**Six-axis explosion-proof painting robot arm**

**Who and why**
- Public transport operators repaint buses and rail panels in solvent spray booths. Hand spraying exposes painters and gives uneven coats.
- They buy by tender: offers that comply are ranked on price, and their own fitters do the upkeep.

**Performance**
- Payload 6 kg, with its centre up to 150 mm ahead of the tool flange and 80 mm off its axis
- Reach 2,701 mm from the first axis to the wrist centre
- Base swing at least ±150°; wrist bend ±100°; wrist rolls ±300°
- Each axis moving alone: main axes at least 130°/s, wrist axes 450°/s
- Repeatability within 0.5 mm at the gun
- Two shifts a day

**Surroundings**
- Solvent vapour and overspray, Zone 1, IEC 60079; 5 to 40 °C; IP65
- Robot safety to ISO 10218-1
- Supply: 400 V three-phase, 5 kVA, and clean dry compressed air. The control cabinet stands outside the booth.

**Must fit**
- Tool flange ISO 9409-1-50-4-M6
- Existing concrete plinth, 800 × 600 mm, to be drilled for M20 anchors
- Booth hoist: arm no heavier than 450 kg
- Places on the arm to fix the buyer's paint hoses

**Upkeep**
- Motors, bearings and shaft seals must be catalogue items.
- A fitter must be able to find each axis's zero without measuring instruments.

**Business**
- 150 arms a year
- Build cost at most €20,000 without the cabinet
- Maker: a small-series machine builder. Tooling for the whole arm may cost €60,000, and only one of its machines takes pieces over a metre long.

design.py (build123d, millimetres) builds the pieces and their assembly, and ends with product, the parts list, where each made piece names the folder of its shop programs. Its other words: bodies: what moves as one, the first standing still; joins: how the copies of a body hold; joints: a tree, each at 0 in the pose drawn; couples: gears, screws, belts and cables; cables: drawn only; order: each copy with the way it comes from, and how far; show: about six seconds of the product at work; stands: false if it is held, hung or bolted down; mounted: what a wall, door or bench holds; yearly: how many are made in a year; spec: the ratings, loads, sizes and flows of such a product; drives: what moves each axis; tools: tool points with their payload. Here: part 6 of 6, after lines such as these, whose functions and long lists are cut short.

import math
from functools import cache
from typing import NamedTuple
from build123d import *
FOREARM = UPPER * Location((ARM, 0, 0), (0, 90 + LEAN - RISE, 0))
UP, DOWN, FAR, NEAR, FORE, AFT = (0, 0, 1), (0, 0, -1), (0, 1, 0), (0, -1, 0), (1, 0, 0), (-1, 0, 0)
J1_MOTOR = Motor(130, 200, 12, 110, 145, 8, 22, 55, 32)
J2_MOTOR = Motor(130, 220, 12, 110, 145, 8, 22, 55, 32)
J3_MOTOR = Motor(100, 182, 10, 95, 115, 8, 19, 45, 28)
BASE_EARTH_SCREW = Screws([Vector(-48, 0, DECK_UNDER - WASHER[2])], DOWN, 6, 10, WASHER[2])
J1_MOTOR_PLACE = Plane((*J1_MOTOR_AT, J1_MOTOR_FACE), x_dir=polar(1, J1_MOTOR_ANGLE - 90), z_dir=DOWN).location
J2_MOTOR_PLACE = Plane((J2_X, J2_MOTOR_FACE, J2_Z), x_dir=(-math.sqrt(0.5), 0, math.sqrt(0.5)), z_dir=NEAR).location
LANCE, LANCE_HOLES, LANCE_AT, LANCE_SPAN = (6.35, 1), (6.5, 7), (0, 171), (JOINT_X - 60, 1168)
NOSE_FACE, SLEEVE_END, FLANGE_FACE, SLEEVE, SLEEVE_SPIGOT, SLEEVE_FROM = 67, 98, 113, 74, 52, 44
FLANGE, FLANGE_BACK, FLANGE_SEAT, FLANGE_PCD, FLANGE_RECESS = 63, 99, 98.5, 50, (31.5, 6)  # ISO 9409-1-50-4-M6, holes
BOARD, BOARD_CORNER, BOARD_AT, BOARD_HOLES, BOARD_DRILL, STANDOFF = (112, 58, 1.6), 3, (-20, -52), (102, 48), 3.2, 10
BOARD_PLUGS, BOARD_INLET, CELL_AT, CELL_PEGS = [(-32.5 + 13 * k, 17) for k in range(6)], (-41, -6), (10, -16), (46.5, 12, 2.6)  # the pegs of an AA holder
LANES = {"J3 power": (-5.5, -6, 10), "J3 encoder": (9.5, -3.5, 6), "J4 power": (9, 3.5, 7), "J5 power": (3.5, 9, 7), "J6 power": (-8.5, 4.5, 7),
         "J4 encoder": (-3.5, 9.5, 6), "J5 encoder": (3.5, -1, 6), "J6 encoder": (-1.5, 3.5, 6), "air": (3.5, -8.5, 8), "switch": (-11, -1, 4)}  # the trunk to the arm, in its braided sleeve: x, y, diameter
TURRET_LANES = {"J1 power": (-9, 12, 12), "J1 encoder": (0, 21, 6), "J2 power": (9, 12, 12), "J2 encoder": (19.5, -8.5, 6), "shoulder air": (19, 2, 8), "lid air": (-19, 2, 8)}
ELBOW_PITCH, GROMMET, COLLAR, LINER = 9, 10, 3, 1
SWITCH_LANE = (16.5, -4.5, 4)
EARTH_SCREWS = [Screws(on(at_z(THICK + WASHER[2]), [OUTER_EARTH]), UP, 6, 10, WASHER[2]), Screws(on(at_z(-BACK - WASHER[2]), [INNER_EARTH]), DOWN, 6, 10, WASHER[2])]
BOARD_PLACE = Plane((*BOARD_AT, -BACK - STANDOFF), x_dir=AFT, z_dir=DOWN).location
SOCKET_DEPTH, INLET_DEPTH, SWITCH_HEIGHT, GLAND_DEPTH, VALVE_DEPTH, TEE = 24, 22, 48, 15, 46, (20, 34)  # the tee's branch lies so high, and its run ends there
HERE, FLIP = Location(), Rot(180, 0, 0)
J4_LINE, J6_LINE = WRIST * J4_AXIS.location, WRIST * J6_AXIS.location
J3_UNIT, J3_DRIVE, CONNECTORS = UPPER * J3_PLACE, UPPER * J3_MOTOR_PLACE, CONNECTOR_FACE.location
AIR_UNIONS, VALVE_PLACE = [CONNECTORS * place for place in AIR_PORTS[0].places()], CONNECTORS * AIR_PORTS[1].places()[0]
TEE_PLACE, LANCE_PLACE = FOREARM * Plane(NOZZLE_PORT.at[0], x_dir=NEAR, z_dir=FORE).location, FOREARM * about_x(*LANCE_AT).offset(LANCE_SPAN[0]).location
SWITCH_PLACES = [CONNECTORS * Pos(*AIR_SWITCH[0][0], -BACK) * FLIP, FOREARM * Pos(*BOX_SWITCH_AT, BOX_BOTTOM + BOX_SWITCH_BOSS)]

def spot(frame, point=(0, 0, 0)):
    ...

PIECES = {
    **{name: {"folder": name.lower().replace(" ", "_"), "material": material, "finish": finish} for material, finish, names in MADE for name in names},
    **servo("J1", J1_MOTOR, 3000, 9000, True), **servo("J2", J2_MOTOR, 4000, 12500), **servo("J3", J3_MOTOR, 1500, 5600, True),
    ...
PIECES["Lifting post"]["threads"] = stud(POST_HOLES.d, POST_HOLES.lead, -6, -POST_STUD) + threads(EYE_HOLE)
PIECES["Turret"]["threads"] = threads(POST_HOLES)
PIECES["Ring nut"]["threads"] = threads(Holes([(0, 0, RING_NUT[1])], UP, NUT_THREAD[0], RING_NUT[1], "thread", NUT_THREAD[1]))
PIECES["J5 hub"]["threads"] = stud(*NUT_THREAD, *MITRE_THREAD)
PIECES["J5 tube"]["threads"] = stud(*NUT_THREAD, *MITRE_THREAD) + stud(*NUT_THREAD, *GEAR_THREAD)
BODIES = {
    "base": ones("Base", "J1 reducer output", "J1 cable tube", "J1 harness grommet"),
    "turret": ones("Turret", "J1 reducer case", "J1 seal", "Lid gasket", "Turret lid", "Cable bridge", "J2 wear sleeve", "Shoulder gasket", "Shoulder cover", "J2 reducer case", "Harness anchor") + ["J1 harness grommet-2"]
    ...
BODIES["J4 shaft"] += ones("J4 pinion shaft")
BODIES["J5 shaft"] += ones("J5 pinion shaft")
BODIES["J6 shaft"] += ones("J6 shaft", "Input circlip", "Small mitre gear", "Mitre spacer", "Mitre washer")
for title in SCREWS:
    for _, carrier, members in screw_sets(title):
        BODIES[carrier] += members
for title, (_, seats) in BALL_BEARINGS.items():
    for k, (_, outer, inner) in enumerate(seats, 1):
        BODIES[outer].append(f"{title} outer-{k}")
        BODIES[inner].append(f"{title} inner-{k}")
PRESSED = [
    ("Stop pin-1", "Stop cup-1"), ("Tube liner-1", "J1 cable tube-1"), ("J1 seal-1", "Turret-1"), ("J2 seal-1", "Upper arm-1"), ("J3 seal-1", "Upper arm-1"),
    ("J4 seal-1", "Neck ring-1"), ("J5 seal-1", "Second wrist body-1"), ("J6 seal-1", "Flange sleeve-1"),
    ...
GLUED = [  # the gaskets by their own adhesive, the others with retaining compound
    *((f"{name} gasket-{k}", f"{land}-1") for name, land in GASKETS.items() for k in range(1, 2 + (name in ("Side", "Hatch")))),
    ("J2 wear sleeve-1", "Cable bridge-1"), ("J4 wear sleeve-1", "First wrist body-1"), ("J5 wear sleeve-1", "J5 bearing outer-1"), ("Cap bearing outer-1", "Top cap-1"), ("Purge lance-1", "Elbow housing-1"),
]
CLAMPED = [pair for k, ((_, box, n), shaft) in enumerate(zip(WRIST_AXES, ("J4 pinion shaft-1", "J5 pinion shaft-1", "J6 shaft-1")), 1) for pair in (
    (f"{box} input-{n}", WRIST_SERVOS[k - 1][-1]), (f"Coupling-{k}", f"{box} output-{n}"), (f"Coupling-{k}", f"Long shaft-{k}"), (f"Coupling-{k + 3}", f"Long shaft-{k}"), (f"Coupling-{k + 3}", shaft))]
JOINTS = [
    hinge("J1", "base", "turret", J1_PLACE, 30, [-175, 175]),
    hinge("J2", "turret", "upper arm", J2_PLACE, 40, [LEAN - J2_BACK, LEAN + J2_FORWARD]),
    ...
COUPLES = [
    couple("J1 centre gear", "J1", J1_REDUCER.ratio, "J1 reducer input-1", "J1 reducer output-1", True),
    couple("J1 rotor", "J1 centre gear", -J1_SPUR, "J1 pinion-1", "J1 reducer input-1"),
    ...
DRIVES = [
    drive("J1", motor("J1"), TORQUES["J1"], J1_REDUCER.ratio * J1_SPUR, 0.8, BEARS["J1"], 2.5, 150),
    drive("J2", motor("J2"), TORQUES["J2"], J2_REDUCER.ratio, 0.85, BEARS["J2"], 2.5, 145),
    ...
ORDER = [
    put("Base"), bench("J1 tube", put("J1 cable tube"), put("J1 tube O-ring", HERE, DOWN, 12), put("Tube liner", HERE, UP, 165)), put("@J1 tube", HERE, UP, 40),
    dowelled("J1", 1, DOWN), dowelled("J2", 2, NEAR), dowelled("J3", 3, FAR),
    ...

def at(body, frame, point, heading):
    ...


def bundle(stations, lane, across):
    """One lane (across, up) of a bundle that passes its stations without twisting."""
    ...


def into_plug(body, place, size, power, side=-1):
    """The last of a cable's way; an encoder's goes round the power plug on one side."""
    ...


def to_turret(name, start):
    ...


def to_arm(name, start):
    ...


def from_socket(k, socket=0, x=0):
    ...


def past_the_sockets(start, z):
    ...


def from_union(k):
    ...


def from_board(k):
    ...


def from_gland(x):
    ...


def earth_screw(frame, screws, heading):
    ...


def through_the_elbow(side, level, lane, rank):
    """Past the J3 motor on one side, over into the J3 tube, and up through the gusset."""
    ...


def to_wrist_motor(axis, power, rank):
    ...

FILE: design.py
def to_shoulder(by):
    """Over from the grommet, down beside the gear case and out through the bracket, so far off the bundle's middle."""
    stations = [((20, 56, 506), (0.2, 1, 0.1)), ((31, 103, 484), (0.3, 0.9, -1)), ((62, 135, 450), (1, 0.4, -0.7)), ((120, 128, 425), FORE), ((205, 122, 495), (1, 0, 1))]
    return bundle([at("turret", HERE, *station) for station in stations], by, FORE)


def cable(d, finish, *way_through):
    return {"d": d, "finish": finish, "through": [point for stretch in way_through for point in stretch]}


def turret_cable(name, finish, start, *rest):
    return cable(TURRET_LANES[name][2], finish, to_turret(name, start), *rest)


def arm_cable(name, finish, start, *rest):
    return cable(LANES[name][2], finish, to_arm(name, start), *rest)


POWER, SIGNAL, HOSE, SAFE, EARTH = "orange rubber", "green rubber", "blue plastic", "blue rubber", "yellow rubber"
CABLES = [
    turret_cable("J1 power", POWER, from_socket(5), into_plug("turret", J1_MOTOR_PLACE, J1_MOTOR, True)),
    turret_cable("J1 encoder", SIGNAL, from_board(0), into_plug("turret", J1_MOTOR_PLACE, J1_MOTOR, False, 1)),
    turret_cable("J2 power", POWER, from_socket(4), to_shoulder((0, 0)), into_plug("turret", J2_MOTOR_PLACE, J2_MOTOR, True)),
    turret_cable("J2 encoder", SIGNAL, from_board(1), to_shoulder((0, 9.5)), into_plug("turret", J2_MOTOR_PLACE, J2_MOTOR, False)),
    arm_cable("J3 power", POWER, from_socket(3), into_plug("upper arm", J3_DRIVE, J3_MOTOR, True)),
    arm_cable("J3 encoder", SIGNAL, from_board(2), into_plug("upper arm", J3_DRIVE, J3_MOTOR, False)),
    *(arm_cable(f"J{4 + k} power", POWER, from_socket(k), through_the_elbow(1, k, (ELBOW_PITCH * (k - 1), ELBOW_PITCH), 2 * k), to_wrist_motor(k, True, 2 * k)) for k in range(3)),
    *(arm_cable(f"J{4 + k} encoder", SIGNAL, from_board(k + 3), through_the_elbow(-1, k, (ELBOW_PITCH * (k - 1), -ELBOW_PITCH), 2 * k + 1), to_wrist_motor(k, False, 2 * k + 1)) for k in range(3)),
    arm_cable("air", HOSE, from_union(0), through_the_elbow(1, 2.9, (0, 0), 6),
              [at("forearm", FOREARM, (75, 10, 133), (0.6, -1, 0)), at("forearm", FOREARM, (88, -52, 141), (0, -1, 0.55)), at("forearm", FOREARM, (86, -76, 185), UP), at("forearm", TEE_PLACE, (0, TEE[0], TEE[0]), NEAR)]),
    cable(LANES["air"][2], HOSE, [at("forearm", TEE_PLACE, (0, 0, TEE[1]), UP), at("forearm", FOREARM, (200, -18, 209), (1, 0.35, -0.65)), at("forearm", LANCE_PLACE, (0, 0, 0), UP)]),
    turret_cable("shoulder air", HOSE, from_union(1), to_shoulder((0, -10.5)), [at("turret", J2_MOTOR_PLACE, (-32, J2_MOTOR.side / 2 + 4, z), DOWN) for z in (-100, -160)]),
    turret_cable("lid air", HOSE, from_union(2), [at("turret", HERE, (-32, -3, 545), (-0.1, -0.1, 1)), at("turret", HERE, (-35, -5, 635), UP)]),
    cable(9, SIGNAL, from_socket(1, 1), [at("base", HERE, (-195, -55, 80), (-1, 0, -0.1)), at("base", CONNECTORS * BOARD_PLACE, (*BOARD_INLET, BOARD[2]), DOWN)]),
    arm_cable("switch", SAFE, past_the_sockets(from_gland(0), 150), through_the_elbow(-1, 3, (-SWITCH_LANE[1], -SWITCH_LANE[0]), 7),
              [at("forearm", FOREARM, (110, 40, 140), (1, 0.6, 0.2)), at("forearm", FOREARM, (190, 80, 222), (1, 0, 0.7)), at("forearm", SWITCH_PLACES[1], (0, 0, SWITCH_HEIGHT), DOWN)]),
    cable(4, SAFE, [from_gland(-4), at("base", CONNECTORS, (26, 6, -95), (1, -1, 0)), at("base", SWITCH_PLACES[0], (0, 0, SWITCH_HEIGHT), DOWN)]),
    cable(4, SAFE, [from_gland(4), at("base", CONNECTORS, (20, 38, -70), (2, -1, 0)), at("base", VALVE_PLACE, (0, 0, -VALVE_DEPTH), UP)]),
    cable(4, EARTH, from_socket(0, 0, 10), [at("base", HERE, (-245, -48, 80), (-1, -0.2, 0)), earth_screw(CONNECTORS, EARTH_SCREWS[1], UP)]),
    cable(4, EARTH, [earth_screw(CONNECTORS, EARTH_SCREWS[1], DOWN), at("base", HERE, (-200, -62, 62), FORE), at("base", HERE, (-80, -15, 130), (0.4, 0.3, 1)), earth_screw(HERE, BASE_EARTH_SCREW, UP)]),
]

STROKES = [(-40, 40, -5, 0, 40, 0, 1.2), (40, 40, -5, 0, -40, 90, 1.3), (40, 60, 10, 180, 40, 90, 0.8), (-40, 60, 10, 180, -40, -270, 1.3), (0, 0, 0, 0, 0, 0, 1.4)]

product = {
    "name": "Explosion-proof painting robot, 6 kg, 2701 mm",
    "yearly": 150,
    "pieces": PIECES,
    "bodies": BODIES,
    "joins": [[*pair, "press"] for pair in PRESSED] + [[*pair, "glue"] for pair in GLUED] + [[*pair, "clamp"] for pair in CLAMPED],
    "joints": JOINTS,
    "couples": COUPLES,
    "drives": DRIVES,
    "tools": [{"on": "Tool flange-1", "at": spot(J6_LINE, (0, 0, FLANGE_FACE)), "payload_kg": 6}],
    "cables": CABLES,
    "order": ORDER,
    "show": [{"move": dict(zip(("J1", "J2", "J3", "J4", "J5", "J6"), angles)), "seconds": seconds} for *angles, seconds in STROKES],
    "stands": False,
    "mounted": ["Base-1"],
    "spec": {
        "grams": 350000,
        "volts": 400,
        "watts": 5000,
        "ip": 65,
        "flows": [{"of": "air", "bar": 0.5, "in": spot(LANCE_PLACE, (0, 0, 2)), "out": spot(LANCE_PLACE, (0, 0, LANCE_SPAN[1] - LANCE_SPAN[0] - 2)), "bore": 4}],  # the purge of the forearm's tip
        "mates": [["Tool flange-1", f"PCD {FLANGE_PCD}"]],
    },
}
